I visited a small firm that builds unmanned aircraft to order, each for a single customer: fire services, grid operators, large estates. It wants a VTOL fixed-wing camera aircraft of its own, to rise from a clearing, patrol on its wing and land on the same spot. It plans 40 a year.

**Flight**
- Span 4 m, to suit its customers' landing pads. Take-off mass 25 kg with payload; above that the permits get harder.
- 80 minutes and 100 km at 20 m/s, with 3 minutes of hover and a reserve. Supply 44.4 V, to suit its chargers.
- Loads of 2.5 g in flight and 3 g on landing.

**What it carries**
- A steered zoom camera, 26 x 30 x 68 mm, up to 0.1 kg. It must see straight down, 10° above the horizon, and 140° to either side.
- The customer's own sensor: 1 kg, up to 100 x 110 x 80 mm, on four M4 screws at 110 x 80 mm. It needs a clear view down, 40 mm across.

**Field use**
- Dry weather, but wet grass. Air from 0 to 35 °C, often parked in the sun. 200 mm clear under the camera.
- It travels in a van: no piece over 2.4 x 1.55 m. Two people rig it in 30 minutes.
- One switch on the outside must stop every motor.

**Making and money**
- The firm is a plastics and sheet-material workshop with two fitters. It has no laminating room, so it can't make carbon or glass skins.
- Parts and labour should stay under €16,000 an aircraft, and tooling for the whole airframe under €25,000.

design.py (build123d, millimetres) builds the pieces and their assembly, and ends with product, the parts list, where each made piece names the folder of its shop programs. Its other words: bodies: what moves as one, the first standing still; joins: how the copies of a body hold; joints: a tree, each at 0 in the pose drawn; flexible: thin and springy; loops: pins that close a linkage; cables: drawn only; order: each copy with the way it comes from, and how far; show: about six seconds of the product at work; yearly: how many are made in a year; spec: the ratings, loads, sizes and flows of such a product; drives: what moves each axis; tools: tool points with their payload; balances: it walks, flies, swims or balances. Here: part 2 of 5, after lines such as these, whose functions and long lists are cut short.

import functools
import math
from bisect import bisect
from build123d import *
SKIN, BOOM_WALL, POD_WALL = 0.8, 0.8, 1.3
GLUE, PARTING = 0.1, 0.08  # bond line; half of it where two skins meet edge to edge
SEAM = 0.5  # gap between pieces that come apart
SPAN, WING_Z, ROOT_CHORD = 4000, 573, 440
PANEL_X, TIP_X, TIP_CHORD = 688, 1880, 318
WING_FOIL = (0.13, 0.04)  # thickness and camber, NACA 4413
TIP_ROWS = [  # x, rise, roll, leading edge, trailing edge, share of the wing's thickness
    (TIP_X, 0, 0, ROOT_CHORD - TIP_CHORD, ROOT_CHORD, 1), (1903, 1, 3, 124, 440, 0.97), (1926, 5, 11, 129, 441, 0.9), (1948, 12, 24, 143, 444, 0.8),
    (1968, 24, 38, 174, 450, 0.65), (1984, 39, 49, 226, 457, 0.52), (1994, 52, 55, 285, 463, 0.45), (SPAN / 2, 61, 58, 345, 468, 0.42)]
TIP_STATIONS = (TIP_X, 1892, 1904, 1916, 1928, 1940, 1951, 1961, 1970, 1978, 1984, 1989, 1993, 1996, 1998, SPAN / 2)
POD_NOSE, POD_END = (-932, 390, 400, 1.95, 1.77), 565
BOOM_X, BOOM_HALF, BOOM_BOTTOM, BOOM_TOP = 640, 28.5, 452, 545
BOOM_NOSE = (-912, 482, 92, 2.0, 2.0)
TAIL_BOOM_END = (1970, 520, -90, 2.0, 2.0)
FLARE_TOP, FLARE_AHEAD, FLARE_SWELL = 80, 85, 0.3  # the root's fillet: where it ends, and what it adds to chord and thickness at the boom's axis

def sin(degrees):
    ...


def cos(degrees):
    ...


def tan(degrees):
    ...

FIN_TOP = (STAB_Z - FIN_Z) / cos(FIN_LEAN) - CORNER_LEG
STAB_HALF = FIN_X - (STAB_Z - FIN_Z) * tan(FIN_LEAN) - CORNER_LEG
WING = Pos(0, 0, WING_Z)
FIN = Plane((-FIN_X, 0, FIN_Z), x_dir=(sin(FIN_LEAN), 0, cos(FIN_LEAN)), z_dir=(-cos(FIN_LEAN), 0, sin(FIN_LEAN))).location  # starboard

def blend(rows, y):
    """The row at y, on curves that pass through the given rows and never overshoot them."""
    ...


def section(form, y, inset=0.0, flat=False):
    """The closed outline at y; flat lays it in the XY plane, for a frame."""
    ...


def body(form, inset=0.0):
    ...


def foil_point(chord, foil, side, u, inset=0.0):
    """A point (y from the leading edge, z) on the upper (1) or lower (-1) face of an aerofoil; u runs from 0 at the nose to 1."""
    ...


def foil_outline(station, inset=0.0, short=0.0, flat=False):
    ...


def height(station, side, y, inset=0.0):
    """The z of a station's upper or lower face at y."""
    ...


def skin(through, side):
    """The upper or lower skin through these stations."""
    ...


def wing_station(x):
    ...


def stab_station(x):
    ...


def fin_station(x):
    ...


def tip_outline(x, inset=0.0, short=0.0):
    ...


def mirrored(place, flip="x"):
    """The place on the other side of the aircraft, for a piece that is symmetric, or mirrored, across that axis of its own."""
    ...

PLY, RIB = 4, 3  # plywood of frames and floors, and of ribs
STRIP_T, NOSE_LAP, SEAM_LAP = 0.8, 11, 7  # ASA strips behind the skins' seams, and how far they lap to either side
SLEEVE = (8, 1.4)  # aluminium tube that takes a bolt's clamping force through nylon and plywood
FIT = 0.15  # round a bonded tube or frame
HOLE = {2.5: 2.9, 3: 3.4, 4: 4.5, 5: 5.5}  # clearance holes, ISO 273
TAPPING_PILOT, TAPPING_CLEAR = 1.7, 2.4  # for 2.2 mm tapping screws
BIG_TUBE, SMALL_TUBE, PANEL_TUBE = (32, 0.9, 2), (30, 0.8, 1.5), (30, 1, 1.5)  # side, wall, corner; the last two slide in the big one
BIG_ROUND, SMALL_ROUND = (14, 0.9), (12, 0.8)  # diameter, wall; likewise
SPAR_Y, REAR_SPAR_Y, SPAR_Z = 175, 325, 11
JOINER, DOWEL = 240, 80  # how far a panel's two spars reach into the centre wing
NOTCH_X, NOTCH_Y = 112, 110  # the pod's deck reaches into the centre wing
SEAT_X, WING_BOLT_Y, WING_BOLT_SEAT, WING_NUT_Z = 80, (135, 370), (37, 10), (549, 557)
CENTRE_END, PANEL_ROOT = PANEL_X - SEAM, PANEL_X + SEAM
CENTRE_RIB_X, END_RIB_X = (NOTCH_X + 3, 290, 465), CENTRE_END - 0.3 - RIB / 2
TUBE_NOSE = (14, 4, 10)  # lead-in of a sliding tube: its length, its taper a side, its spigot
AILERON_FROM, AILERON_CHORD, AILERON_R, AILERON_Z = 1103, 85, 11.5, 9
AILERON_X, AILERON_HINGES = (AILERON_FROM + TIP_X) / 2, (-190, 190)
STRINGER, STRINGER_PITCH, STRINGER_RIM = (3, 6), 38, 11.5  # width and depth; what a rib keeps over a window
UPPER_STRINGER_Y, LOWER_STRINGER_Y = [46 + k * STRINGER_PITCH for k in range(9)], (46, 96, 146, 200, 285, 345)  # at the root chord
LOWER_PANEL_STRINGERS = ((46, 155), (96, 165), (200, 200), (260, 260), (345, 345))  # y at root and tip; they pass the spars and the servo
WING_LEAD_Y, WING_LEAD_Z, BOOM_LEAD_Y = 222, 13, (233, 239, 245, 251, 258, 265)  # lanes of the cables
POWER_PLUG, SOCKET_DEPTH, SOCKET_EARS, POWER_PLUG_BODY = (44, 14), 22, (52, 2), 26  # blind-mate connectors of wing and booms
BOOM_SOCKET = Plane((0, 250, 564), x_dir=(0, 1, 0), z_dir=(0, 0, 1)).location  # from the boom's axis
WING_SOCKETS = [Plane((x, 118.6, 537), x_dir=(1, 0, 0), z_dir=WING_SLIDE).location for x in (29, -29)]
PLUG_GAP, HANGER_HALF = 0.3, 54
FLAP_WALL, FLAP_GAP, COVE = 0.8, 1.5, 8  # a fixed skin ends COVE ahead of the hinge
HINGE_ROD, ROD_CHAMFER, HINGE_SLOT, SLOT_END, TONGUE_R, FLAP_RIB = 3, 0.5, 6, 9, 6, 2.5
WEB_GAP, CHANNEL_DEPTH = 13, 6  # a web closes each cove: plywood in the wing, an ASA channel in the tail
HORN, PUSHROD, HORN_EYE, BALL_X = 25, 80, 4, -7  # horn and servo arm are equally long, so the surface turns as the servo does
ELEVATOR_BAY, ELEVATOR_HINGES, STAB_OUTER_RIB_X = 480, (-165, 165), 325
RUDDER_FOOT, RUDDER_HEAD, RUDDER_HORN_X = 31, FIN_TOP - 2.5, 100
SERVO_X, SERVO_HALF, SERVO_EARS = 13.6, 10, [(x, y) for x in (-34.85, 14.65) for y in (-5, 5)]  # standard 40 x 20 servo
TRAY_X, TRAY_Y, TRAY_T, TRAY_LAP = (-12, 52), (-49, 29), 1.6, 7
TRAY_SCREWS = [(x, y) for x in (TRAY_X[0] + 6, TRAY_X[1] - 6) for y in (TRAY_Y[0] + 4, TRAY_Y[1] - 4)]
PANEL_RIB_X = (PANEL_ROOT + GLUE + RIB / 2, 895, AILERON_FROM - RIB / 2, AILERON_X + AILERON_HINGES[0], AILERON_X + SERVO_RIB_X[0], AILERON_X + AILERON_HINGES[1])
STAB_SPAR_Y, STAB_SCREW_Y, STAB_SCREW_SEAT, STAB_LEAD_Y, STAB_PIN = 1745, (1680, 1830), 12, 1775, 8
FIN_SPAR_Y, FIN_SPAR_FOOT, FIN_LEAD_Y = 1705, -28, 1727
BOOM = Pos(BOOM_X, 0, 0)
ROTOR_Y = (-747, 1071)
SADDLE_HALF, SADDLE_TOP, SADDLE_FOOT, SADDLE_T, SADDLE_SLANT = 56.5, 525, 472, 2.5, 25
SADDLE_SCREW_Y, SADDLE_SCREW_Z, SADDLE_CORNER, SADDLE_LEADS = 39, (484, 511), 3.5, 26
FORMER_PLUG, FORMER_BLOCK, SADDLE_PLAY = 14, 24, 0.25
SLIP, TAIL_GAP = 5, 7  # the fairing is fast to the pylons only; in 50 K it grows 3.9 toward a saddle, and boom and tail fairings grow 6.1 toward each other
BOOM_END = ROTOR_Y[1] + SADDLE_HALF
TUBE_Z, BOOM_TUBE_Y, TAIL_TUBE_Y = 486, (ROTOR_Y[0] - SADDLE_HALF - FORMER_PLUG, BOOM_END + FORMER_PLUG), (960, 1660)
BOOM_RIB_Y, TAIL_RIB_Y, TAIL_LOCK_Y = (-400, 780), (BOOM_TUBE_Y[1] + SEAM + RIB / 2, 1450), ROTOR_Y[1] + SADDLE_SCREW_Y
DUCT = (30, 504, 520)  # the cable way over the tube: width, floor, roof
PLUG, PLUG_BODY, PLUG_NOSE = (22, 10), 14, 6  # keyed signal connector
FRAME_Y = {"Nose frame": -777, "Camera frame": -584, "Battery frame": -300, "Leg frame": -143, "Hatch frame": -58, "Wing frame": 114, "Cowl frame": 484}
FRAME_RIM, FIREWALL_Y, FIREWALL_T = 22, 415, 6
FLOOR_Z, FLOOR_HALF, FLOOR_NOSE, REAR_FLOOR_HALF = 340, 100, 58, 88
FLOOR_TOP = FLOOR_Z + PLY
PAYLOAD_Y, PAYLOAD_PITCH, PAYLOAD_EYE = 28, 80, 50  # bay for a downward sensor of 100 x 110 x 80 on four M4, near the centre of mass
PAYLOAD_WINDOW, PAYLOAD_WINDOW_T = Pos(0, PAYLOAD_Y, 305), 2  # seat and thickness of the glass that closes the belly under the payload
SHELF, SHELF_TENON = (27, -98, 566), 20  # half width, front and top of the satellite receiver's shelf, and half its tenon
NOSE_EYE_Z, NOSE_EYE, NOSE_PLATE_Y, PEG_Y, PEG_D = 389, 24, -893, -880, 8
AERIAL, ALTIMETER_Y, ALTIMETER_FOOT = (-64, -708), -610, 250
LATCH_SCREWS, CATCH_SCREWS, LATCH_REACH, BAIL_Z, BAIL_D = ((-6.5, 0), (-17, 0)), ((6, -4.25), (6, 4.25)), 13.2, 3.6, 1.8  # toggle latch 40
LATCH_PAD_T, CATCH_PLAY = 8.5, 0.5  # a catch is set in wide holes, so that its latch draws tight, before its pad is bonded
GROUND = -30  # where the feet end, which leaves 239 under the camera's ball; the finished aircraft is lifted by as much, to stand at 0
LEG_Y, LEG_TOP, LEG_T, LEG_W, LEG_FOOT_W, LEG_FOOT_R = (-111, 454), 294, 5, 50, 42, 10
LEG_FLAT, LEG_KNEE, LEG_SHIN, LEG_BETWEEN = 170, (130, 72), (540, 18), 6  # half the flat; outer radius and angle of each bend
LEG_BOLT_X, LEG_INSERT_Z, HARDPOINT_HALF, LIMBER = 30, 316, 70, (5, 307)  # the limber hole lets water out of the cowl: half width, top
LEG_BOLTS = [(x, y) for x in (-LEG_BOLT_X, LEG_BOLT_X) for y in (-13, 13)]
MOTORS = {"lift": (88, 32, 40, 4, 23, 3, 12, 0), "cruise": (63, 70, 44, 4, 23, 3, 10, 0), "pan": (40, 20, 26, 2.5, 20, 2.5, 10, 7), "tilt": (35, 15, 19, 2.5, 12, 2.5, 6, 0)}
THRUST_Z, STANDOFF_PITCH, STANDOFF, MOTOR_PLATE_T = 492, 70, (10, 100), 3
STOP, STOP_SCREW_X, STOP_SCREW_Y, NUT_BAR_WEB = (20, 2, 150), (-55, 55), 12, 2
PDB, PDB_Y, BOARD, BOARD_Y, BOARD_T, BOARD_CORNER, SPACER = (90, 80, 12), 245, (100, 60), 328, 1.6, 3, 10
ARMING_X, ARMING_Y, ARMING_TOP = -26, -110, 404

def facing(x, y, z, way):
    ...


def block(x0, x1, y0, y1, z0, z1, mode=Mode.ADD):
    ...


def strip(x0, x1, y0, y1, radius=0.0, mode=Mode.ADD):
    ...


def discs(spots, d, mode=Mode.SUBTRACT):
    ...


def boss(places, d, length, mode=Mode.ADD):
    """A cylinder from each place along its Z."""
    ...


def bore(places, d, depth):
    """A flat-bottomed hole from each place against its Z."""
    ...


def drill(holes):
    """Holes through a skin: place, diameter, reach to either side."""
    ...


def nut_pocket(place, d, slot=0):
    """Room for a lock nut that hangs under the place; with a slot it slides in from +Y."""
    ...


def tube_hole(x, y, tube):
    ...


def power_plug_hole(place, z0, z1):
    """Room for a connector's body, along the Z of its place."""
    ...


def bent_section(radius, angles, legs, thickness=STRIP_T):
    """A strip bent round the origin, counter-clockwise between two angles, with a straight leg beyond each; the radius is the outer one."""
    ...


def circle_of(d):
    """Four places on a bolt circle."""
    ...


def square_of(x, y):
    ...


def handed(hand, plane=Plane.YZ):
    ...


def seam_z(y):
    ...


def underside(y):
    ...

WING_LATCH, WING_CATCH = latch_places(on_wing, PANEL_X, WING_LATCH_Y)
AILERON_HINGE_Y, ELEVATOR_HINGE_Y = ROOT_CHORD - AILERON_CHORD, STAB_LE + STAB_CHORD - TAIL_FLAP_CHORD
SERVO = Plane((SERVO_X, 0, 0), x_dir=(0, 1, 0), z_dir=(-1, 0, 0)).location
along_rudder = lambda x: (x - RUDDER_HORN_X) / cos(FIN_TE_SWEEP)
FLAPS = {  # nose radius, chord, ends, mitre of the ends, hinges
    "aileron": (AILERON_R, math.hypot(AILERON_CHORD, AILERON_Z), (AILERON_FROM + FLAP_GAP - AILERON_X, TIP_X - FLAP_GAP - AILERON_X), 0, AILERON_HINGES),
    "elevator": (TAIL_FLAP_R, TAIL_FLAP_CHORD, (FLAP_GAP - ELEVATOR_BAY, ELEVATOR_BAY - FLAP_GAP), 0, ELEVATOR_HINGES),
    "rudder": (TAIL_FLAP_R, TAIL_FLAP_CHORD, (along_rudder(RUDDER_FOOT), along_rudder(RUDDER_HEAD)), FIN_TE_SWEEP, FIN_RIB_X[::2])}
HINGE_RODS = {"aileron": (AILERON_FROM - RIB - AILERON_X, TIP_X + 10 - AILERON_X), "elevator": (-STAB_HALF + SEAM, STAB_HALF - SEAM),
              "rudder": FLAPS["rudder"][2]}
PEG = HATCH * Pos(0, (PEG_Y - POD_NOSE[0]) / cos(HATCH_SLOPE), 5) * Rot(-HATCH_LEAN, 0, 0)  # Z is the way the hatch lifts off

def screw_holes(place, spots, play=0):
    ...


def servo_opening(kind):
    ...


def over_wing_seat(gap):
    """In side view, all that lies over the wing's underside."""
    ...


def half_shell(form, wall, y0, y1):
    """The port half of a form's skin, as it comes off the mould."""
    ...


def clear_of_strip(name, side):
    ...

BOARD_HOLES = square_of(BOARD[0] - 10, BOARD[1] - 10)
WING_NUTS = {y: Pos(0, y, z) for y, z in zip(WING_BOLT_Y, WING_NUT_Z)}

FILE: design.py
def make_receiver_shelf():
    """Holds aerial and compass under the hatch's crown, behind the packs and away from motors and main leads"""
    (half, front, _), frame = SHELF, FRAME_Y["Hatch frame"]
    with BuildPart() as shelf:
        with BuildSketch():
            strip(-half, half, front, frame - PLY / 2, 3)
            strip(-SHELF_TENON, SHELF_TENON, front, frame + PLY / 2)
        extrude(amount=PLY / 2, both=True)
    return shelf.part


def make_leg_pad(y):
    with BuildPart() as pad:
        with BuildSketch(Plane.XY.offset(LEG_TOP)):
            strip(-45, 45, y - LEG_W / 2, y + LEG_W / 2, 4)
            discs([(dx, y + dy) for dx, dy in LEG_BOLTS], HOLE[5])
        extrude(amount=10)
        add(body("pod").moved(Pos(0, 0, -GLUE)), mode=Mode.SUBTRACT)
    return pad.part


def make_leg_hardpoint(y):
    """Two beams carry a bow's bolts to a flange on the frame before it and one on the frame behind it."""
    front, back = (FRAME_Y["Leg frame"] + PLY / 2, FRAME_Y["Hatch frame"]) if y < 0 else (FIREWALL_Y + FIREWALL_T / 2, FRAME_Y["Cowl frame"])
    front, back, top = front + GLUE, back - PLY / 2 - GLUE, FLOOR_Z - GLUE
    with BuildPart() as hardpoint:
        with BuildSketch(Plane.XY.offset(LEG_TOP)):
            for y0, y1 in ((front, front + 2), (back - 2, back)):
                strip(-HARDPOINT_HALF, HARDPOINT_HALF, y0, y1)
            for x in (-LEG_BOLT_X, LEG_BOLT_X):
                for dx in (-6, 6):
                    strip(x + dx - 1, x + dx + 1, front, back)
        extrude(amount=top - LEG_TOP)
        block(-48, 48, front, back, LEG_TOP, LIMBER[1] - 4)
        for x in (-LEG_BOLT_X, LEG_BOLT_X):
            block(x - 6, x + 6, y - 20, y + 20, LEG_TOP, LEG_INSERT_Z)
        add(body("pod", POD_WALL + GLUE), mode=Mode.INTERSECT)
        if y > 0:
            block(-LIMBER[0], LIMBER[0], back - 3, back, LIMBER[1] - 4, LIMBER[1], Mode.SUBTRACT)
        bore([Pos(dx, y + dy, LEG_INSERT_Z) for dx, dy in LEG_BOLTS], 6, 8)
        bore([Pos(dx, y + dy, LEG_INSERT_Z) for dx, dy in LEG_BOLTS], 5.2, 25)
    return hardpoint.part


LEG_DROP = LEG_TOP - GROUND - LEG_KNEE[0] * (1 - cos(LEG_KNEE[1])) - LEG_BETWEEN * sin(LEG_KNEE[1]) - LEG_SHIN[0] * cos(LEG_KNEE[1])  # the straight foot


def make_leg_bow():
    with BuildPart() as bow:
        with BuildSketch(Plane.XZ):
            with BuildLine():
                sides = []
                for depth in (0, LEG_T):
                    top = Line((0, LEG_TOP - depth), (LEG_FLAT, LEG_TOP - depth))
                    knee = JernArc(top @ 1, top % 1, LEG_KNEE[0] - depth, -LEG_KNEE[1])
                    between = Line(knee @ 1, knee @ 1 + (knee % 1) * LEG_BETWEEN)
                    shin = JernArc(between @ 1, between % 1, LEG_SHIN[0] - depth, -LEG_SHIN[1])
                    sides.append((top @ 0, Line(shin @ 1, shin @ 1 - Vector(0, LEG_DROP)) @ 1))
                Line(sides[0][0], sides[1][0])
                Line(sides[0][1], sides[1][1])
            make_face()
            mirror(about=Plane.YZ)
        extrude(amount=LEG_W / 2, both=True)
        with BuildSketch(Plane.YZ) as side:  # the foot narrows, and its corners are round
            Polygon((-LEG_FOOT_W / 2, GROUND), (LEG_FOOT_W / 2, GROUND), (LEG_W / 2, GROUND + LEG_DROP), (LEG_W / 2, 300), (-LEG_W / 2, 300), (-LEG_W / 2, GROUND + LEG_DROP), align=None)
            fillet(side.vertices().group_by(Axis.Y)[0], LEG_FOOT_R)
        extrude(amount=400, both=True, mode=Mode.INTERSECT)
        bore([Pos(x, y, LEG_TOP) for x, y in LEG_BOLTS], HOLE[5], LEG_T)
    return bow.part


def bulkhead(y, thickness):
    """A plate across the nose, its rim bevelled to the skin."""
    return Solid.make_loft([section("pod", y + dy, POD_WALL + FIT) for dy in (0, thickness)], ruled=True)


def make_nose_mount():
    with BuildPart() as mount:
        add(bulkhead(NOSE_PLATE_Y, 4))
        block(-100, 100, NOSE_PLATE_Y - 1, NOSE_PLATE_Y + 5, seam_z(NOSE_PLATE_Y) - 1, 600, Mode.SUBTRACT)
        boss([facing(0, NOSE_PLATE_Y + 2.5, NOSE_EYE_Z, (0, -1, 0))], NOSE_EYE + 3.2, 27)
        block(-9, 9, NOSE_PLATE_Y, PEG_Y + 5, NOSE_EYE_Z + NOSE_EYE / 2 + 1, seam_z(NOSE_PLATE_Y) - 1)
        bore([facing(0, POD_NOSE[0], NOSE_EYE_Z, (0, -1, 0))], NOSE_EYE + 0.2, 60)
        bore([PEG], PEG_D + 0.5, 18)
    return mount.part


def make_hatch_tongue():
    with BuildPart() as tongue:
        add(bulkhead(PEG_Y - 2, 3))
        block(-100, 100, PEG_Y - 3, PEG_Y + 2, 300, seam_z(PEG_Y) + 1, Mode.SUBTRACT)
        bore([facing(x, PEG_Y - 2, seam_z(PEG_Y) + 26, (0, -1, 0)) for x in (-24, 24)], 30, 3)
        boss([PEG * Pos(0, 0, -15)], PEG_D, 20)
        chamfer(tongue.edges().filter_by(GeomType.CIRCLE).sort_by(Axis.Z)[0], 1)
        with BuildSketch(Plane.YZ):  # gusset behind the peg
            Polygon(*((PEG_Y + y, seam_z(PEG_Y) + z) for y, z in ((0, 1), (8, 1.6), (8, 12), (0, 40))), align=None)
        extrude(amount=PEG_D / 2 + 1, both=True)
    return tongue.part


def make_latch_pad(spots, beyond):
    with BuildPart() as pad:
        with BuildSketch():
            strip(min(spots)[0] - 3.3, max(spots)[0] + beyond, -9, 9, 2)
            discs(spots, TAPPING_PILOT)
        extrude(amount=-LATCH_PAD_T)
    return pad.part


def make_altimeter_housing():
    with BuildPart() as housing:
        with BuildSketch(Plane.XY.offset(ALTIMETER_FOOT)):
            strip(-16, 16, ALTIMETER_Y - 19, ALTIMETER_Y + 19, 4)
        extrude(amount=60)
        chamfer(housing.edges().group_by(Axis.Z)[0], 1)
        add(body("pod").moved(Pos(0, 0, -GLUE)), mode=Mode.SUBTRACT)
        block(-13.15, 13.15, ALTIMETER_Y - 15.15, ALTIMETER_Y + 15.15, ALTIMETER_FOOT, ALTIMETER_FOOT + 32, Mode.SUBTRACT)
        boss([Pos(0, ALTIMETER_Y, ALTIMETER_FOOT)], 20, 60, Mode.SUBTRACT)
    return housing.part


def make_window_frame():
    """Laps the keel's seam round the payload's window"""
    top = PAYLOAD_WINDOW * Pos(0, 0, PAYLOAD_WINDOW_T)
    with BuildPart() as frame:
        boss([top * DOWN], PAYLOAD_EYE + 14, 10)
        bore([top], PAYLOAD_EYE + 2 * FIT, PAYLOAD_WINDOW_T)
        bore([top], PAYLOAD_EYE - 4, 10)
        chamfer(frame.edges().filter_by(GeomType.CIRCLE).group_by(Axis.Z)[-1], 0.5)
        add(body("pod", POD_WALL + GLUE), mode=Mode.INTERSECT)
    return frame.part


def make_battery_stop():
    leg, wall, length = STOP
    with BuildPart() as stop:
        with BuildSketch(Plane.YZ):
            strip(0, leg, 0, wall)
            strip(0, wall, 0, leg)
        extrude(amount=length / 2, both=True)
        bore([Pos(x, STOP_SCREW_Y, wall) for x in STOP_SCREW_X], HOLE[4], wall)
    return stop.part


def make_nut_bar():
    """Holds a stop's two nuts under the floor, so that the stop is set from above."""
    with BuildPart() as bar:
        block(*STOP_SCREW_X, -4, 4, -NUT_BAR_WEB, 0)
        for x in STOP_SCREW_X:
            boss([Pos(x, 0, -NUT_BAR_WEB - 4)], 13, NUT_BAR_WEB + 4)
            bore([Pos(x, 0)], HOLE[4], NUT_BAR_WEB)
            nut_pocket(Pos(x, 0, -NUT_BAR_WEB), 4)
    return bar.part


def make_switch_bridge():
    """Holds the arming socket under the hatch."""
    with BuildPart() as bridge:
        with BuildSketch(Plane.XZ):
            Polygon((-42, FLOOR_TOP), (42, FLOOR_TOP), (24, ARMING_TOP), (-24, ARMING_TOP), align=None)
            strip(-18, 18, FLOOR_TOP - 10, FLOOR_TOP + 22, 6, Mode.SUBTRACT)  # the leads pass under its skirts
        extrude(amount=17, both=True)
        with BuildSketch(Plane.XZ):
            Polygon((-38.5, FLOOR_TOP + 2.5), (38.5, FLOOR_TOP + 2.5), (22.5, ARMING_TOP - 3), (-22.5, ARMING_TOP - 3), align=None)
        extrude(amount=14.5, both=True, mode=Mode.SUBTRACT)
        block(-15.1, 15.1, -7.1, 7.1, ARMING_TOP - 3, ARMING_TOP, Mode.SUBTRACT)
    return bridge.part


def make_power_board():
    with BuildPart() as board:
        with BuildSketch():
            RectangleRounded(*BOARD, BOARD_CORNER)
            discs(BOARD_HOLES, 3.2)
        extrude(amount=BOARD_T)
    return board.part


STANDOFF_THREAD, STANDOFF_DRILL, STANDOFF_CHAMFER = 15, (4.2, 19), 0.5


def make_motor_standoff():
    with BuildPart() as standoff:
        boss([Pos()], *STANDOFF)
        chamfer(standoff.edges().filter_by(GeomType.CIRCLE), STANDOFF_CHAMFER)
        for end in (Pos(0, 0, STANDOFF[1]), Rot(180, 0, 0)):
            bore([end], 5, STANDOFF_THREAD)
            bore([end], *STANDOFF_DRILL)
    return standoff.part


def make_motor_plate():
    with BuildPart() as plate:
        with BuildSketch():
            Circle(MOTORS["cruise"][0] / 2)
            for angle in (45, -45):
                SlotCenterToCenter(STANDOFF_PITCH * math.sqrt(2), 18, rotation=angle)
            discs(square_of(STANDOFF_PITCH, STANDOFF_PITCH), HOLE[5])
            discs(circle_of(MOTORS["cruise"][2]), HOLE[4])
            discs([(0, 0)], 28)
        extrude(amount=MOTOR_PLATE_T / 2, both=True)
    return plate.part


# ---------------------------------------------------------------- wing
CENTRE_STATIONS = [wing_station(x) for x in (-CENTRE_END, CENTRE_END)]
PANEL_STATIONS = [wing_station(x) for x in (PANEL_ROOT, TIP_X - 2 * PARTING)]
WING_BOLTS = [(x, y) for x in (-BOOM_X, -SEAT_X, SEAT_X, BOOM_X) for y in WING_BOLT_Y]


def centre_cutouts(side):
    with BuildSketch() as cutouts:
        strip(-NOTCH_X, NOTCH_X, -25, NOTCH_Y + SEAM, 5.5)
        if side < 0:
            strip(-HANGER_HALF, HANGER_HALF, WING_LEAD_Y - 12, BOOM_LEAD_Y[-1] + 10, 8)
            strip(-HANGER_HALF - 3, HANGER_HALF + 3, SPAR_Y - 18, SPAR_Y + 18, 5.5)
            with Locations(*((x, BOOM_SOCKET.position.Y) for x in (-BOOM_X, BOOM_X))):
                RectangleRounded(POWER_PLUG[1] + 4, POWER_PLUG[0] + 4, 5.5)
    return cutouts.sketch


def centre_holes(side):
    bolts = [(Pos(x, y, height(wing_station(0), side, y)) * Rot(90 - 90 * side, 0, 0), 11 if side > 0 else SLEEVE[0] + 2 * FIT, 4) for x, y in WING_BOLTS]
    return bolts + [hole for place in (WING_LATCH, mirrored(WING_LATCH, "y")) for hole in screw_holes(place, LATCH_SCREWS) if side > 0]


def make_centre_skin(side):
    with BuildPart() as shell:
        add(skin(CENTRE_STATIONS, side))
        extrude(centre_cutouts(side), amount=60, both=True, mode=Mode.SUBTRACT)
        drill(centre_holes(side))
    return shell.part


def panel_cutouts(side):
    with BuildSketch() as cutouts:
        strip(AILERON_FROM, TIP_X + 20, AILERON_HINGE_Y - COVE, ROOT_CHORD + 20, 3.5)
        if side < 0:
            servo_opening("aileron")
    return cutouts.sketch


def panel_holes(side):
    return screw_holes(WING_CATCH, CATCH_SCREWS, CATCH_PLAY) if side > 0 else []


def make_panel_skin(side, hand):
    with BuildPart() as shell:
        add(skin(PANEL_STATIONS, side))
        extrude(panel_cutouts(side), amount=60, both=True, mode=Mode.SUBTRACT)
        drill(panel_holes(side))
        handed(hand)
    return shell.part


def rib_face(station, short, inset=0.0):
    return Face(foil_outline(station, SKIN + GLUE + inset, short, flat=True))


def rib_window(station, y0, y1, rims=(6, 6)):
    """A window between two places along the chord, if there is room for one."""
    top, bottom = min(height(station, 1, y, rims[0]) for y in (y0 + 4, y1 - 4)), max(height(station, -1, y, rims[1]) for y in (y0 + 4, y1 - 4))
    if y1 - y0 > 20 and top - bottom > 8:
        strip(y0, y1, bottom, top, min(top - bottom, y1 - y0) / 2 - 1, Mode.SUBTRACT)


def clear_of_nose_strip(nose):
    strip(nose - 5, nose + NOSE_LAP + 1.5, -40, 40, mode=Mode.SUBTRACT)


def nose_bend(station):
    """Centre, radius, angles and legs of the strip that lies in an aerofoil's nose and laps its seam."""
    _, _, chord, foil = station
    inner = {side: [Vector(foil_point(chord, foil, side, k / 400, SKIN + GLUE)) for k in range(4, 100)] for side in (1, -1)}
    radius = round(1.1 * foil[0] ** 2 * chord - SKIN - 0.3, 1)
    centre = next(c for k in range(200) for c in [Vector(1, 5 * foil[1]) * (radius + SKIN + k / 50)] if min((p - c).length for p in inner[1] + inner[-1]) >= radius)
    ends = {side: next(p for p in inner[side] if p.X > NOSE_LAP - 0.5) - centre for side in inner}
    angles = [math.degrees(math.atan2(end.Y, end.X) + side * math.acos(radius / end.length)) % 360 for side, end in ends.items()]
    return centre, radius, angles, [math.sqrt(end.length ** 2 - radius ** 2) for end in ends.values()]


NOSE_STRIPS = {  # the thinnest station, and the leading edge's stations at both ends
    "Centre nose strip": (wing_station(0), wing_station(NOTCH_X + 1), wing_station(END_RIB_X - RIB)),
    "Panel nose strip": (wing_station(TIP_X), wing_station(PANEL_RIB_X[0] + RIB), wing_station(TIP_X - 12)),
    "Stabiliser nose strip": (stab_station(0), stab_station(SEAM - ELEVATOR_BAY), stab_station(ELEVATOR_BAY - SEAM)),
    "Fin nose strip": (fin_station(FIN_TOP), fin_station(FLARE_TOP), fin_station(FIN_TOP - 14))}


def nose_strip_length(name):
    return math.floor(math.dist(*(station[:2] for station in NOSE_STRIPS[name][1:])))


def nose_strip_place(name):
    thinnest, start, end = NOSE_STRIPS[name]
    a, b, centre = Vector(start[:2]), Vector(end[:2]), nose_bend(thinnest)[0]
    return Plane((a + b) / 2, x_dir=b - a, z_dir=(0, 0, 1)).location * Pos(0, centre.X, centre.Y)


def make_nose_strip(name):
    with BuildPart() as lap:
        extrude(Plane.YZ * bent_section(*nose_bend(NOSE_STRIPS[name][0])[1:]), amount=nose_strip_length(name) / 2, both=True)
    return lap.part


def stringer_place(side, start, end):
    """Under a skin, between two points (x, y): its X runs along the stringer, and its Z toward the skin."""
    skin_at = lambda p: Vector(p.X, p.Y, height(wing_station(p.X), side, p.Y))
    a, b = skin_at(Vector(start)), skin_at(Vector(end))
    middle, along = (a + b) / 2, (b - a).normalized()
    outward = along.cross(skin_at(middle + Vector(0, 2)) - skin_at(middle - Vector(0, 2))).normalized() * side
    nearest = min((skin_at(a + (b - a) * k / 8 + Vector(0, dy)) - middle).dot(outward) for k in range(9) for dy in (-STRINGER[0] / 2, STRINGER[0] / 2))
    return Plane(middle + outward * (nearest - SKIN - GLUE), x_dir=along, z_dir=outward).location


STRINGER_ENDS = {"Centre stringer": (RIB - END_RIB_X, END_RIB_X - RIB), "Nose stringer": (NOTCH_X + 1.5, END_RIB_X - RIB),
                 "Panel stringer": (PANEL_RIB_X[0] + RIB, TIP_X - 12), "Root stringer": (PANEL_RIB_X[0] + RIB, AILERON_FROM - SEAM)}


def stringer_length(name):
    return math.floor(STRINGER_ENDS[name][1] - STRINGER_ENDS[name][0])


@functools.cache
def stringers():
    """Name and place of those in the centre wing and the port panel."""
    found = [("Nose stringer" if y < NOTCH_Y else "Centre stringer", side, y, y) for side, ys in ((1, UPPER_STRINGER_Y), (-1, LOWER_STRINGER_Y)) for y in ys]
    for y in UPPER_STRINGER_Y:
        tip = ROOT_CHORD - TIP_CHORD * (1 - y / ROOT_CHORD)
        found.append(("Panel stringer" if tip < AILERON_HINGE_Y - 2 * WEB_GAP else "Root stringer", 1, y, tip))
    found += [("Panel stringer" if tip < WING_LEAD_Y else "Root stringer", -1, y, tip) for y, tip in LOWER_PANEL_STRINGERS]
    along = lambda x, root, tip: (x, root + (tip - root) * (x - PANEL_X) / (TIP_X - PANEL_X))
    return [(name, stringer_place(side, *(along(x, root, tip) for x in STRINGER_ENDS[name]))) for name, side, root, tip in found]


def stringers_at(x):
    """Where they cross a rib, in its sketch, with Y toward the skin; and how far they run aside within its thickness."""
    for name, place in stringers():
        if STRINGER_ENDS[name][0] < x < STRINGER_ENDS[name][1]:
            plane = Plane(place)
            spot = plane.origin + plane.x_dir * (x - plane.origin.X) / plane.x_dir.X
            yield Pos(spot.Y, spot.Z) * Rot(0, 0, -math.degrees(math.atan2(plane.z_dir.Y, plane.z_dir.Z))), RIB / 2 * abs(plane.x_dir.Y)


def stringer_notches(x, wall=0.0):
    for place, aside in stringers_at(x):
        with Locations(place):
            strip(-STRINGER[0] / 2 - FIT - aside - wall, STRINGER[0] / 2 + FIT + aside + wall, -STRINGER[1] - GLUE - wall, 3, mode=Mode.SUBTRACT)


def make_stringer(name):
    with BuildPart() as stringer:
        Box(stringer_length(name), *STRINGER, align=(Align.CENTER, Align.CENTER, Align.MAX))
    return stringer.part


def hinge_tongue(y, z):
    strip(y - 20, y, z - TONGUE_R, z + TONGUE_R)
    discs([(y, z)], 2 * TONGUE_R, Mode.ADD)
    discs([(y, z)], HINGE_ROD + 0.2)


def tongue_slots(places, z=0):
    with Locations(*((x, z) for x in places)):
        Rectangle(RIB + 2 * FIT, 2 * (TONGUE_R + FIT), mode=Mode.SUBTRACT)


def plug_hole(x, y):
    strip(x - PLUG[0] / 2 - FIT, x + PLUG[0] / 2 + FIT, y - PLUG[1] / 2 - FIT, y + PLUG[1] / 2 + FIT, mode=Mode.SUBTRACT)


def make_wing_rib(x):
    station, outer, closing = wing_station(x + RIB / 2), x > PANEL_X, abs(x - PANEL_X) < RIB
    with BuildPart() as rib:
        with BuildSketch():
            add(rib_face(station, AILERON_CHORD + WEB_GAP + RIB + GLUE if x > AILERON_FROM else 20))
            if x <= PANEL_RIB_X[4]:
                tube_hole(SPAR_Y, SPAR_Z, SMALL_TUBE if outer else BIG_TUBE)
            if x <= PANEL_RIB_X[1]:
                discs([(REAR_SPAR_Y, SPAR_Z)], (SMALL_ROUND if outer else BIG_ROUND)[0] + 2 * FIT)
            if closing:
                plug_hole(WING_LEAD_Y, WING_LEAD_Z)
            else:
                clear_of_nose_strip(station[1])
                stringer_notches(x)
                rib_window(station, station[1] + 55, SPAR_Y - 28, (STRINGER_RIM, STRINGER_RIM))
                rib_window(station, SPAR_Y + 32, REAR_SPAR_Y - 46, (STRINGER_RIM, STRINGER_RIM if PANEL_X < x < AILERON_FROM else 6))
            if x - AILERON_X in AILERON_HINGES:
                hinge_tongue(AILERON_HINGE_Y, AILERON_Z)
            if x == PANEL_RIB_X[2]:
                discs([(AILERON_HINGE_Y, AILERON_Z)], HINGE_ROD + 0.2)
        extrude(amount=RIB / 2, both=True)
    return rib.part


def make_aileron_web():
    """Closes the panel's section ahead of the aileron; it is threaded on the hinge tongues."""
    ends, y = (AILERON_FROM + GLUE, TIP_X - 10 - GLUE), AILERON_HINGE_Y - WEB_GAP
    face = lambda side, x: side * min(side * height(wing_station(x), side, y - dy, SKIN + GLUE) for dy in (0, RIB))
    with BuildPart() as web:
        with BuildSketch():
            Polygon(*((x, face(-1, x)) for x in ends), *((x, face(1, x)) for x in reversed(ends)), align=None)
            tongue_slots([AILERON_X + x for x in AILERON_HINGES], AILERON_Z)
        extrude(amount=RIB / 2, both=True)
    return web.part


def make_wing_hardpoint():
    """A flanged rib round both spars, which takes two bolts into the pod or a boom, and a boom's plug."""
    station, front, half, plug = wing_station(0), WING_BOLT_Y[0] - 10, 12, WING.inverse() * BOOM_SOCKET
    window = (plug.position.Z + 16, plug.position.Z + PLUG_GAP + POWER_PLUG_BODY + GLUE)  # the plug stops on its roof
    with BuildSketch() as pockets:
        add(rib_face(station, 52, 1.5))
        strip(-10, WING_BOLT_Y[0] + 8, -50, 60, mode=Mode.SUBTRACT)
        strip(WING_BOLT_Y[1] - 8, 450, -50, 60, mode=Mode.SUBTRACT)
        strip(SPAR_Y - 18, SPAR_Y + 18, -50, SPAR_Z + 18, mode=Mode.SUBTRACT)
        strip(plug.position.Y - POWER_PLUG[0] / 2 - 2, plug.position.Y + POWER_PLUG[0] / 2 + 2, -50, window[0], mode=Mode.SUBTRACT)
        discs([(REAR_SPAR_Y, SPAR_Z)], BIG_ROUND[0] + 4)
        stringer_notches(SEAT_X, 1.2)
    with BuildPart() as hardpoint:
        with BuildSketch(Plane.YZ):
            add(rib_face(station, 56))
            strip(-10, front, -50, 60, mode=Mode.SUBTRACT)
            tube_hole(SPAR_Y, SPAR_Z, BIG_TUBE)
            discs([(REAR_SPAR_Y, SPAR_Z)], BIG_ROUND[0] + 2 * FIT)
            strip(WING_LEAD_Y - 12, BOOM_LEAD_Y[-1] + 14, *window, 3, Mode.SUBTRACT)
            stringer_notches(SEAT_X)
        extrude(amount=half, both=True)
        for way in (-1, 1):
            extrude(Plane.YZ.offset(way * 1.5) * pockets.sketch, amount=half, dir=(way, 0, 0), mode=Mode.SUBTRACT)
        power_plug_hole(plug, -5, 17)
        for y, seat in zip(WING_BOLT_Y, WING_BOLT_SEAT):
            bore([Pos(0, y, seat)], SLEEVE[0] + 2 * GLUE, 60)
            boss([Pos(0, y, seat)], 11, 20, Mode.SUBTRACT)
    return hardpoint.part


def make_plug_hanger():
    """Bonded under the centre spar; its two plugs enter their sockets as the wing slides home"""
    top, back, wall = WING_Z + SPAR_Z - BIG_TUBE[0] / 2 - GLUE, PLUG_GAP + POWER_PLUG_BODY + GLUE, 1.6
    y, z = WING_SOCKETS[0].position.Y, WING_SOCKETS[0].position.Z
    with BuildPart() as hanger:
        block(-HANGER_HALF, HANGER_HALF, SPAR_Y - 15, SPAR_Y + 15, top - wall, top)
        for x in (wall / 2 - HANGER_HALF, 0, HANGER_HALF - wall / 2):
            with BuildSketch(Plane.YZ.offset(x)):
                Polygon((y + 12, z), (y + back, z - 5), (SPAR_Y + 15, top - 6), (SPAR_Y + 15, top), (SPAR_Y - 15, top), (SPAR_Y - 15, top - 9), (y + 12, z + 9), align=None)
            extrude(amount=wall / 2, both=True)
        with Locations(Pos(-WING_SOCKETS[0].position.X, 0, 0) * WING_SOCKETS[0]):
            block(-HANGER_HALF, HANGER_HALF, -POWER_PLUG[1] / 2 - wall, POWER_PLUG[1] / 2 + wall, 12, back + wall)
        for socket in WING_SOCKETS:
            power_plug_hole(socket, 0, back)
            with Locations(socket):
                block(-20, 20, -4.5, 4.5, back, back + wall, Mode.SUBTRACT)
    return hanger.part


def tip_hollow(x, middle, half, deep):
    """An oval in the upturned end; its middle and half its length are shares of the chord, its depth a share of the thickness."""
    rise, roll, nose, tail, share = blend(TIP_ROWS, x)
    chord = tail - nose
    camber = 0.9 * chord * WING_FOIL[1] * share ** 2 * deep
    centre = Pos(x, 0, rise) * Rot(0, -roll, 0) * Plane.YZ.location * Pos(nose + middle * chord, camber)
    return centre * Wire([Edge.make_ellipse(half * chord, deep * chord * WING_FOIL[0] * share / 2 - 2)])


def make_wing_tip(hand):
    """A piece of its own, as its rim doesn't lie in the skins' parting plane"""
    with BuildPart() as tip:
        add(Solid.make_loft([tip_outline(x) for x in TIP_STATIONS]))
        add(Solid.make_loft([tip_outline(x, 1.2 + 0.02 * k ** 2, 20 + 3 * k) for k, x in enumerate((TIP_X + 2, *TIP_STATIONS[1:8]))]), mode=Mode.SUBTRACT)
        for oval in ((0.33, 0.28, 1), (0.7, 0.13, 0.66)):
            add(Solid.make_loft([tip_hollow(x, *oval) for x in (TIP_STATIONS[7] - 6, *TIP_STATIONS[7:12])]), mode=Mode.SUBTRACT)
        extrude(Plane.YZ.offset(TIP_X + 1) * rib_face(wing_station(TIP_X), AILERON_CHORD + 15), amount=11, dir=(-1, 0, 0))
        with BuildSketch(Plane.YZ.offset(TIP_X + 3)):
            add(rib_face(wing_station(TIP_X), AILERON_CHORD + 17, 1.5))
            for y in (SPAR_Y, 255):
                strip(y - 1, y + 1, -50, 60, mode=Mode.SUBTRACT)
        extrude(amount=-14, mode=Mode.SUBTRACT)
        socket = facing(TIP_X, AILERON_HINGE_Y, AILERON_Z, (1, 0, 0))
        boss([socket], 8, 13)
        boss([socket], HINGE_ROD + 0.2, 11, Mode.SUBTRACT)
        handed(hand)
    return tip.part


TUBES = {  # stock, and both ends along the tube
    "Centre spar": (BIG_TUBE, -CENTRE_END, CENTRE_END), "Centre rear spar": (BIG_ROUND, -CENTRE_END, CENTRE_END),
    "Spar liner": (PANEL_TUBE, JOINER + TUBE_NOSE[0] + 2 - PANEL_X, PANEL_X - JOINER - TUBE_NOSE[0] - 2),  # between the noses of the panel spars
    "Panel spar": (PANEL_TUBE, PANEL_X - JOINER, round(PANEL_RIB_X[4] + 5)), "Panel rear spar": (SMALL_ROUND, PANEL_X - DOWEL, PANEL_RIB_X[1] + 5),
    "Boom tube": (BIG_TUBE, *BOOM_TUBE_Y), "Tail tube": (SMALL_TUBE, *TAIL_TUBE_Y),
    "Stabiliser spar": (BIG_ROUND, -STAB_HALF - STAB_PIN, STAB_HALF + STAB_PIN), "Fin spar": (BIG_ROUND, FIN_SPAR_FOOT, FIN_TOP + 4),
    **{f"{kind.capitalize()} hinge rod": ((HINGE_ROD, 0), *ends) for kind, ends in HINGE_RODS.items()}}


def tube_holes(name):
    return [(facing(TAIL_LOCK_Y, 0, -TUBES[name][0][0] / 2, (0, 0, -1)), 4.2, 3)] if name in ("Boom tube", "Tail tube") else []

def make_tube(name):
    (size, wall, *corner), start, end = TUBES[name]
    with BuildPart() as tube:
        with BuildSketch(Plane.YZ.offset(start)):
            if corner:
                RectangleRounded(size, size, corner[0])
                RectangleRounded(size - 2 * wall, size - 2 * wall, corner[0] - wall, mode=Mode.SUBTRACT)
            else:
                Circle(size / 2)
                if wall:
                    Circle(size / 2 - wall, mode=Mode.SUBTRACT)
        extrude(amount=end - start)
        if not wall:
            chamfer(tube.edges().filter_by(GeomType.CIRCLE), ROD_CHAMFER)
        drill(tube_holes(name))
    return tube.part


def make_tube_nose(tube):
    """Leads a tube into its sleeve, and keeps both thin mouths from burring; the tube lies along +X"""
    (size, wall, *corner), (length, taper, spigot) = tube, TUBE_NOSE

    def outline(x, inset):
        with BuildSketch(Plane.YZ.offset(x)) as sketch:
            if corner:
                RectangleRounded(size - 2 * inset, size - 2 * inset, corner[0])
            else:
                Circle(size / 2 - inset)
        return sketch.sketch

    with BuildPart() as nose:
        loft([outline(0, GLUE), outline(-length, taper)])
        extrude(outline(0, wall + GLUE), amount=spigot, dir=(1, 0, 0))
        if corner:
            loft([outline(spigot, wall + 1.5), outline(0, wall + 1.5), outline(-length, taper + 1.5)], ruled=True, mode=Mode.SUBTRACT)
    return nose.part


# ---------------------------------------------------------------- control surfaces
def wedge_angle(kind):
    """The flanks meet in a bond line at the trailing edge."""
    radius, chord = FLAPS[kind][:2]
    return math.degrees(math.asin(radius / math.hypot(chord, FLAP_WALL + PARTING)) - math.atan((FLAP_WALL + PARTING) / chord))


def wedge(kind, inset=0.0):
    """The round nose and flat flanks of a control surface."""
    radius, angle = FLAPS[kind][0] - inset, wedge_angle(kind)
    last = 0.7 if inset else FLAP_WALL
    end, x, y = (radius - last * cos(angle)) / sin(angle), radius * sin(angle), radius * cos(angle)
    corners = [(x, -y), (end, -last), (end, last), (x, y)]
    return Face(Wire([Edge.make_three_point_arc((x, y), (-radius, 0), (x, -y)), *(Edge.make_line(a, b) for a, b in zip(corners, corners[1:]))]))


def flap_bend(kind):
    """Radius, angles and legs of a surface's folded skin."""
    (radius, chord), angle = FLAPS[kind][:2], wedge_angle(kind)
    return radius, (90 - angle, 270 + angle), [(chord - radius * sin(angle)) / cos(angle)] * 2


def flap_slots(kind):
    """For the horn and the hinge tongues."""
    return 0, *FLAPS[kind][4]


def make_flap(kind):
    (start, end), mitre = FLAPS[kind][2:4]
    with BuildPart() as flap:
        extrude(Plane.YZ.offset(start - 10) * bent_section(*flap_bend(kind), FLAP_WALL), amount=end - start + 40, dir=(1, 0, 0))
        with BuildSketch():
            Polygon(*((x + y * tan(mitre), y) for x, y in ((start, -20), (end, -20), (end, 130), (start, 130))), align=None)
            for x in flap_slots(kind):
                strip(x - HINGE_SLOT / 2, x + HINGE_SLOT / 2, -20, SLOT_END, mode=Mode.SUBTRACT)
        extrude(amount=20, both=True, mode=Mode.INTERSECT)
    return flap.part


def flap_ribs(kind):
    """Names and places, from the middle outward: on both sides of the horn, beside each hinge, in the long bays, and at the ends."""
    (start, end), mitre, hinges = FLAPS[kind][2:]
    name, aside = "Aileron rib" if kind == "aileron" else "Tail flap rib", (HINGE_SLOT + FLAP_RIB) / 2
    between = {"aileron": (), "elevator": (-STAB_OUTER_RIB_X, STAB_OUTER_RIB_X), "rudder": (hinges[1] / 2,)}[kind]
    inner = [(name, x) for x in (-aside, aside, *(x + math.copysign(aside, x) for x in hinges), *between)]
    return sorted(inner, key=lambda rib: abs(rib[1])) + [("Rudder end rib" if mitre else name, x) for x in (start + FLAP_RIB / 2, end - FLAP_RIB / 2)]


def make_flap_rib(kind, mitre=0):
    """Bears on the hinge rod; a rudder's end ribs lie at the slant of its ends"""
    with BuildPart() as rib:
        with BuildSketch(Plane.YZ.offset(-10)):
            add(wedge(kind, FLAP_WALL + GLUE))
            discs([(0, 0)], HINGE_ROD + 0.3)
        extrude(amount=40)
        with BuildSketch():
            Polygon(*((way * FLAP_RIB / 2 + y * tan(mitre), y) for way, y in ((-1, -20), (1, -20), (1, 130), (-1, 130))), align=None)
        extrude(amount=20, both=True, mode=Mode.INTERSECT)
        if not mitre:
            for way in (-1, 1):  # the rod's lead-in
                with Locations(facing(way * (FLAP_RIB / 2 - ROD_CHAMFER), 0, 0, (way, 0, 0))):
                    Cone(HINGE_ROD / 2 + 0.15, HINGE_ROD / 2 + 0.15 + ROD_CHAMFER, ROD_CHAMFER, align=(Align.CENTER, Align.CENTER, Align.MIN), mode=Mode.SUBTRACT)
    return rib.part


CHANNELS = {"elevator": (SEAM - ELEVATOR_BAY, ELEVATOR_BAY - SEAM), "rudder": (-60, round(along_rudder(RUDDER_HEAD)))}  # ends along the hinge
CHANNEL_Y = -COVE - 0.3 - CHANNEL_DEPTH  # its web, from the hinge
CHANNEL_HALF = round(height(stab_station(0), 1, ELEVATOR_HINGE_Y - COVE, SKIN + GLUE), 1)


def make_cove_channel(kind):
    """Closes a fin or the stabiliser ahead of its control surface, and carries both skins' edges"""
    start, end = CHANNELS[kind]
    with BuildPart() as channel:
        with BuildSketch(Plane.YZ.offset(start)):
            strip(0, 20, -CHANNEL_HALF, CHANNEL_HALF, 2 * STRIP_T)
            strip(STRIP_T, 20, STRIP_T - CHANNEL_HALF, CHANNEL_HALF - STRIP_T, STRIP_T, Mode.SUBTRACT)
            strip(CHANNEL_DEPTH, 30, -20, 20, mode=Mode.SUBTRACT)
        extrude(amount=end - start)
        with BuildSketch(Plane.XZ):
            strip(start, end, -20, 20)
            tongue_slots(FLAPS[kind][4])
        extrude(amount=10, both=True, mode=Mode.INTERSECT)
    return channel.part


def make_horn(kind):
    radius, angle, half = FLAPS[kind][0], wedge_angle(kind), HINGE_SLOT / 2 - GLUE
    flank = lambda y: (y, -(radius + GLUE - y * sin(angle)) / cos(angle))
    with BuildPart() as horn:
        with BuildSketch(Plane.YZ):
            add(wedge(kind))
            strip(SLOT_END - 2, 200, -20, 20, mode=Mode.SUBTRACT)
            Polygon((1, -radius + 1), (-4.3, -HORN + 1), (3, -HORN - 3.3), (30, flank(30)[1] - 2), flank(30), flank(SLOT_END - 2), (SLOT_END - 2, -radius + 2), align=None)
            discs([(0, -HORN)], 9, Mode.ADD)
        extrude(amount=half, both=True)
        eye = facing(-HORN_EYE, 0, -HORN, (1, 0, 0))
        boss([eye], 6, 2 * HORN_EYE)
        boss([eye], 3.2, 2 * HORN_EYE, Mode.SUBTRACT)
        boss([facing(-5, 0, 0, (1, 0, 0))], HINGE_ROD + 0.3, 10, Mode.SUBTRACT)
    return horn.part


def make_servo_tray(hand):
    """The servo's cover, which also carries it."""
    with BuildPart() as tray:
        with BuildSketch(Plane.XY.offset(-SERVO_HALF)):
            strip(*TRAY_X, *TRAY_Y, 3.5)
            strip(BALL_X + 1.5, 2.5, -15, 15, 2, Mode.SUBTRACT)
            discs(TRAY_SCREWS, TAPPING_CLEAR)
        extrude(amount=-TRAY_T)
        for y0, y1 in ((-38.5, -30.6), (10.4, 18.4)):
            block(SERVO_X, SERVO_X + 9, y0, y1, -SERVO_HALF, SERVO_HALF)
        bore([SERVO * Pos(x, y) for x, y in SERVO_EARS], 2.3, 9)
        handed(hand)
    return tray.part


def make_servo_frame():
    with BuildPart() as frame:
        spots = [(x - sum(TRAY_X) / 2, y) for x, y in TRAY_SCREWS]
        half = (TRAY_X[1] - TRAY_X[0]) / 2
        with BuildSketch():
            strip(-half - TRAY_LAP, half + TRAY_LAP, TRAY_Y[0] - TRAY_LAP, TRAY_Y[1] + TRAY_LAP, 5)
            strip(-half + 5, half - 5, TRAY_Y[0] + 8.5, TRAY_Y[1] - 8.5, 2, Mode.SUBTRACT)
        extrude(amount=2)
        for way in (-1, 1):  # a flange against each rib
            block(way * (half + TRAY_LAP - 1.2), way * (half + TRAY_LAP), TRAY_Y[0] - TRAY_LAP + 5, TRAY_Y[1] + TRAY_LAP - 5, 0, 8)
        boss([Pos(*s) for s in spots], 6, 6)
        boss([Pos(*s) for s in spots], TAPPING_PILOT, 6, Mode.SUBTRACT)
    return frame.part


# ---------------------------------------------------------------- booms
def saddle_recess(y):
    slant = 30 * tan(SADDLE_SLANT) - SLIP  # so that the fairing laps the former at the crown too
    with BuildSketch() as recess:
        strip(y - SADDLE_HALF - SLIP, y + SADDLE_HALF + SLIP, SADDLE_FOOT - SEAM, SADDLE_TOP + 30, 3.2)
        Polygon(*((y + way * (SADDLE_HALF + SLIP + out), SADDLE_TOP + up) for way, out, up in ((-1, 0, 0), (1, 0, 0), (1, slant, 30), (-1, slant, 30))), align=None)
    return recess.sketch


def boom_cutouts(form):
    with BuildSketch() as cutouts:
        add(saddle_recess(ROTOR_Y[1]))
        if form == "boom":
            strip(ROTOR_Y[1], BOOM_END + 20, SADDLE_FOOT - SEAM, SADDLE_TOP + 30)
            add(saddle_recess(ROTOR_Y[0]))
            add(over_wing_seat(SEAM))
        else:
            strip(FIN_SPAR_Y - 25, FIN_LEAD_Y + 25, BOOM_TOP - 4.5, BOOM_TOP + 15, 3.2)  # under the fin
    return cutouts.sketch


def boom_holes(form):
    """For the screw that locks the tail, with room for the fairing to grow past its head, and a drain under each saddle"""
    return [(facing(0, y, BOOM_BOTTOM, (0, 0, -1)), d, 4) for y, d in ((TAIL_LOCK_Y, 16), *((y, HOLE[4]) for y in ROTOR_Y)) if form == "boom"]


BOOM_SHELL_Y = {"boom": (BOOM_NOSE[0] - 5, BOOM_END - SEAM), "tail boom": (BOOM_END - SEAM + TAIL_GAP, TAIL_BOOM_END[0] + 5)}


@functools.cache
def make_boom_shell(form, hand):
    if hand < 0:
        return mirror(make_boom_shell(form, 1), about=Plane.YZ)
    with BuildPart() as shell:
        add(half_shell(form, BOOM_WALL, *BOOM_SHELL_Y[form]))
        extrude(Plane.YZ * boom_cutouts(form), amount=40, dir=(1, 0, 0), mode=Mode.SUBTRACT)
        drill(boom_holes(form))
    return shell.part


def boom_face(y=0.0, form="boom", inset=0.0):
    return Face(section(form, y, BOOM_WALL + FIT + inset, flat=True))


def duct():
    strip(-DUCT[0] / 2, DUCT[0] / 2, *DUCT[1:], 3, Mode.SUBTRACT)


SADDLE_INSIDE = BOOM_HALF - SADDLE_T
TAIL_LOCK_SEAT = BOOM_BOTTOM + BOOM_WALL + 0.4
TAIL_PLUG_Z = DUCT[1] + GLUE + PLUG[1] / 2


def make_saddle_former(last=False):
    """Closes the fairing at one end of a recess and carries the saddle on the tube; its +Y points under the saddle. The last one locks and connects the tail."""
    wall, screw_y, side = -SEAM - 2.5, SADDLE_HALF - SADDLE_SCREW_Y, SADDLE_INSIDE - SADDLE_PLAY
    with BuildSketch() as clear:
        strip(-40, 40, SADDLE_FOOT - 0.2, 600)
        with BuildSketch(mode=Mode.SUBTRACT) as seat:
            strip(-side, side, 400, SADDLE_TOP - SADDLE_T)
            chamfer(seat.vertices().group_by(Axis.Y)[-1], SADDLE_T)  # the saddle's lead-in
    with BuildSketch() as hollow:
        add(boom_face(BOOM_RIB_Y[0], inset=1.3))
        strip(-17.8, 17.8, TUBE_Z - 17.8, DUCT[2] + 1.5, mode=Mode.SUBTRACT)
    with BuildPart() as former:
        with BuildSketch(Plane.XZ.offset(FORMER_PLUG)):
            add(boom_face(BOOM_RIB_Y[0]))
            tube_hole(0, TUBE_Z, BIG_TUBE)
        extrude(amount=-FORMER_PLUG - FORMER_BLOCK)
        with BuildSketch(Plane.XZ.offset(-2 if last else FORMER_PLUG)):
            strip(-DUCT[0] / 2, DUCT[0] / 2, *DUCT[1:], 3)
        extrude(amount=-FORMER_PLUG - FORMER_BLOCK, mode=Mode.SUBTRACT)
        if last:  # the socket's pocket, and the shoulder that it stops on
            for grown, y1 in ((FIT, PLUG_BODY - FORMER_PLUG), (-1, 2)):
                block(-PLUG[0] / 2 - grown, PLUG[0] / 2 + grown, -FORMER_PLUG, y1, TAIL_PLUG_Z - PLUG[1] / 2 - grown, TAIL_PLUG_Z + PLUG[1] / 2 + grown, Mode.SUBTRACT)
        extrude(Plane.XZ.offset(SEAM) * clear.sketch, amount=40, dir=(0, 1, 0), mode=Mode.SUBTRACT)
        with BuildSketch(Plane.YZ):
            Polygon((-SEAM, SADDLE_TOP), (-SEAM, SADDLE_TOP + 30), (-SEAM - 30 * tan(SADDLE_SLANT), SADDLE_TOP + 30), align=None)
        extrude(amount=30, both=True, mode=Mode.SUBTRACT)
        with BuildSketch(Plane.XZ.offset(FORMER_PLUG)):
            add(hollow.sketch)
            strip(-40, 40, SADDLE_TOP, 600, mode=Mode.SUBTRACT)
        extrude(amount=-FORMER_PLUG - wall, mode=Mode.SUBTRACT)
        for way in (-1, 1):
            block(way * 17.8, way * 30, 0, screw_y - 5, TUBE_Z - 18, DUCT[2] - 3, Mode.SUBTRACT)
            block(way * 17.8, way * 30, 0, FORMER_BLOCK, SADDLE_SCREW_Z[0] + 5, SADDLE_SCREW_Z[1] - 5, Mode.SUBTRACT)
            block(way * 17.8, way * 30, 0, FORMER_BLOCK, TUBE_Z - 18, SADDLE_SCREW_Z[0] - 5, Mode.SUBTRACT)
            block(way * 6 * last, way * 30, 0, FORMER_BLOCK, BOOM_BOTTOM, TUBE_Z - 18, Mode.SUBTRACT)
            bore([facing(way * side, screw_y, z, (way, 0, 0)) for z in SADDLE_SCREW_Z], 4, 7.5)
        if last:
            lock = facing(0, screw_y, TAIL_LOCK_SEAT, (0, 0, -1))
            boss([lock], 9, 2, Mode.SUBTRACT)
            bore([lock], 5, 7)
            bore([lock], 4.2, 19)
    return former.part


def make_saddle():
    """Black channel that carries a lift motor; its origin is the middle of the pad."""
    depth = SADDLE_TOP - SADDLE_FOOT
    with BuildPart() as saddle:
        with BuildSketch(Plane.XZ):
            strip(-BOOM_HALF, BOOM_HALF, -2 * depth, 0, 2 * SADDLE_T)
            strip(-SADDLE_INSIDE, SADDLE_INSIDE, -2 * depth, -SADDLE_T, SADDLE_T, Mode.SUBTRACT)
        extrude(amount=SADDLE_HALF, both=True)
        with BuildSketch(Plane.YZ):
            strip(-SADDLE_HALF, SADDLE_HALF, -depth, 10, SADDLE_CORNER)
            discs([(y, z - SADDLE_TOP) for y in (-SADDLE_SCREW_Y, SADDLE_SCREW_Y) for z in SADDLE_SCREW_Z], HOLE[3])
        extrude(amount=40, both=True, mode=Mode.INTERSECT)
        bore(circle_of(MOTORS["lift"][2]), HOLE[4], SADDLE_T)
        bore([Pos()], SADDLE_LEADS, SADDLE_T)
    return saddle.part


def make_pylon(y):
    """Hangs the boom's tube from one wing bolt."""
    with BuildPart() as pylon:
        with BuildSketch(Plane.XZ.offset(-y)):
            add(boom_face(y))
            tube_hole(0, TUBE_Z, BIG_TUBE)
            duct()
            for way in (-1, 1):
                strip(way * 7, way * 22, DUCT[2] + 5, underside(y) - 5, 3, Mode.SUBTRACT)
                strip(way * 19, way * 24, TUBE_Z - 12, DUCT[2] - 2, 2, Mode.SUBTRACT)
            strip(-16, 16, BOOM_BOTTOM + 5, TUBE_Z - 19, 3, Mode.SUBTRACT)
            clear_of_strip("Boom keel strip", -1)
        extrude(amount=10, both=True)
        extrude(Plane.YZ * over_wing_seat(0.02), amount=40, both=True, mode=Mode.SUBTRACT)
        boss([WING_NUTS[y] * Pos(0, 0, -11)], HOLE[5], 11, Mode.SUBTRACT)
        boss([WING_NUTS[y]], SLEEVE[0] + 2 * GLUE, 30, Mode.SUBTRACT)
        nut_pocket(WING_NUTS[y], 5, slot=10)
    return pylon.part


def make_boom_rib(tube, plug=False):
    with BuildPart() as rib:
        with BuildSketch():
            add(boom_face(BOOM_RIB_Y[0]))
            tube_hole(0, TUBE_Z, tube)
            if plug:
                plug_hole(0, TAIL_PLUG_Z)
            else:
                strip(-DUCT[0] / 2 - 2, DUCT[0] / 2 + 2, DUCT[1] + 2, DUCT[2] + 10, 3, Mode.SUBTRACT)
            if tube == BIG_TUBE:
                clear_of_strip("Boom keel strip", -1)
                clear_of_strip("Front crown strip", 1)
        extrude(amount=RIB / 2, both=True)
    return rib.part


def make_socket_stand():
    """Sits on the boom's tube and holds the socket that meets the wing's plug"""
    wall, y, seat = 1.6, BOOM_SOCKET.position.Y, BOOM_SOCKET.position.Z - SOCKET_DEPTH - GLUE
    tube, half, length = BIG_TUBE[0] / 2 + GLUE, POWER_PLUG[1] / 2 + wall, POWER_PLUG[0] / 2 + wall
    with BuildPart() as stand:
        with BuildSketch(Plane.XZ.offset(-y)):
            strip(-tube - wall, tube + wall, TUBE_Z + 4, TUBE_Z + tube + wall)
            strip(-half, half, TUBE_Z + tube, seat + 14)
            strip(-tube, tube, TUBE_Z, TUBE_Z + tube, mode=Mode.SUBTRACT)
            strip(wall - half, half - wall, TUBE_Z + tube + wall, seat - wall, mode=Mode.SUBTRACT)
        extrude(amount=length, both=True)
        power_plug_hole(BOOM_SOCKET, -SOCKET_DEPTH - GLUE, 0)
        block(wall - half, half - wall, y - length, y + length, seat + 2.5, seat + 14, Mode.SUBTRACT)
    return stand.part


# ---------------------------------------------------------------- tail
PORT_FIN = mirrored(FIN, "z")
STAB_STATIONS = [stab_station(x) for x in (2 * GLUE - STAB_HALF, STAB_HALF - 2 * GLUE)]


SOCKET_NECK = ((TAIL_TUBE_Y[1] + 2, -17, 17, -17, 17), (FIN_SPAR_Y + 11, -2, 21.8, -3, 17))  # y, both sides, floor and roof from the tube's axis
SOCKET_HOLLOW = ((TAIL_TUBE_Y[1] - 1, -14, 14, -14, 14), (FIN_SPAR_Y - 12, -5.5, 17.5, -6, 14.5))


def make_fin_socket(hand):
    """Ends the tail tube and takes the fin's spar."""
    end, foot = TAIL_TUBE_Y[1], BOOM.inverse() * PORT_FIN * facing(FIN_SPAR_FOOT, FIN_SPAR_Y, 0, (1, 0, 0))
    with BuildPart() as socket:
        with BuildSketch(Plane.XZ.offset(-end)):
            add(boom_face(end + 3, "tail boom"))
            strip(-19, 19, DUCT[1] + 2, DUCT[2] + 8, 5, Mode.SUBTRACT)
        extrude(amount=-3)
        with BuildSketch(Plane.XZ.offset(-end)):
            strip(-17, 17, TUBE_Z - 17, TUBE_Z + 17, 3)
            tube_hole(0, TUBE_Z, SMALL_TUBE)
        extrude(amount=45)
        for mode, neck in ((Mode.ADD, SOCKET_NECK), (Mode.SUBTRACT, SOCKET_HOLLOW)):
            for y, x0, x1, z0, z1 in neck:
                with BuildSketch(Plane.XZ.offset(-y)):
                    strip(x0, x1, TUBE_Z + z0, TUBE_Z + z1, 3)
            loft(mode=mode)
        boss([foot * Pos(0, 0, -3)], 20, 44)
        boss([foot], BIG_ROUND[0] + 2 * FIT, 50, Mode.SUBTRACT)
        handed(hand)
    return socket.part
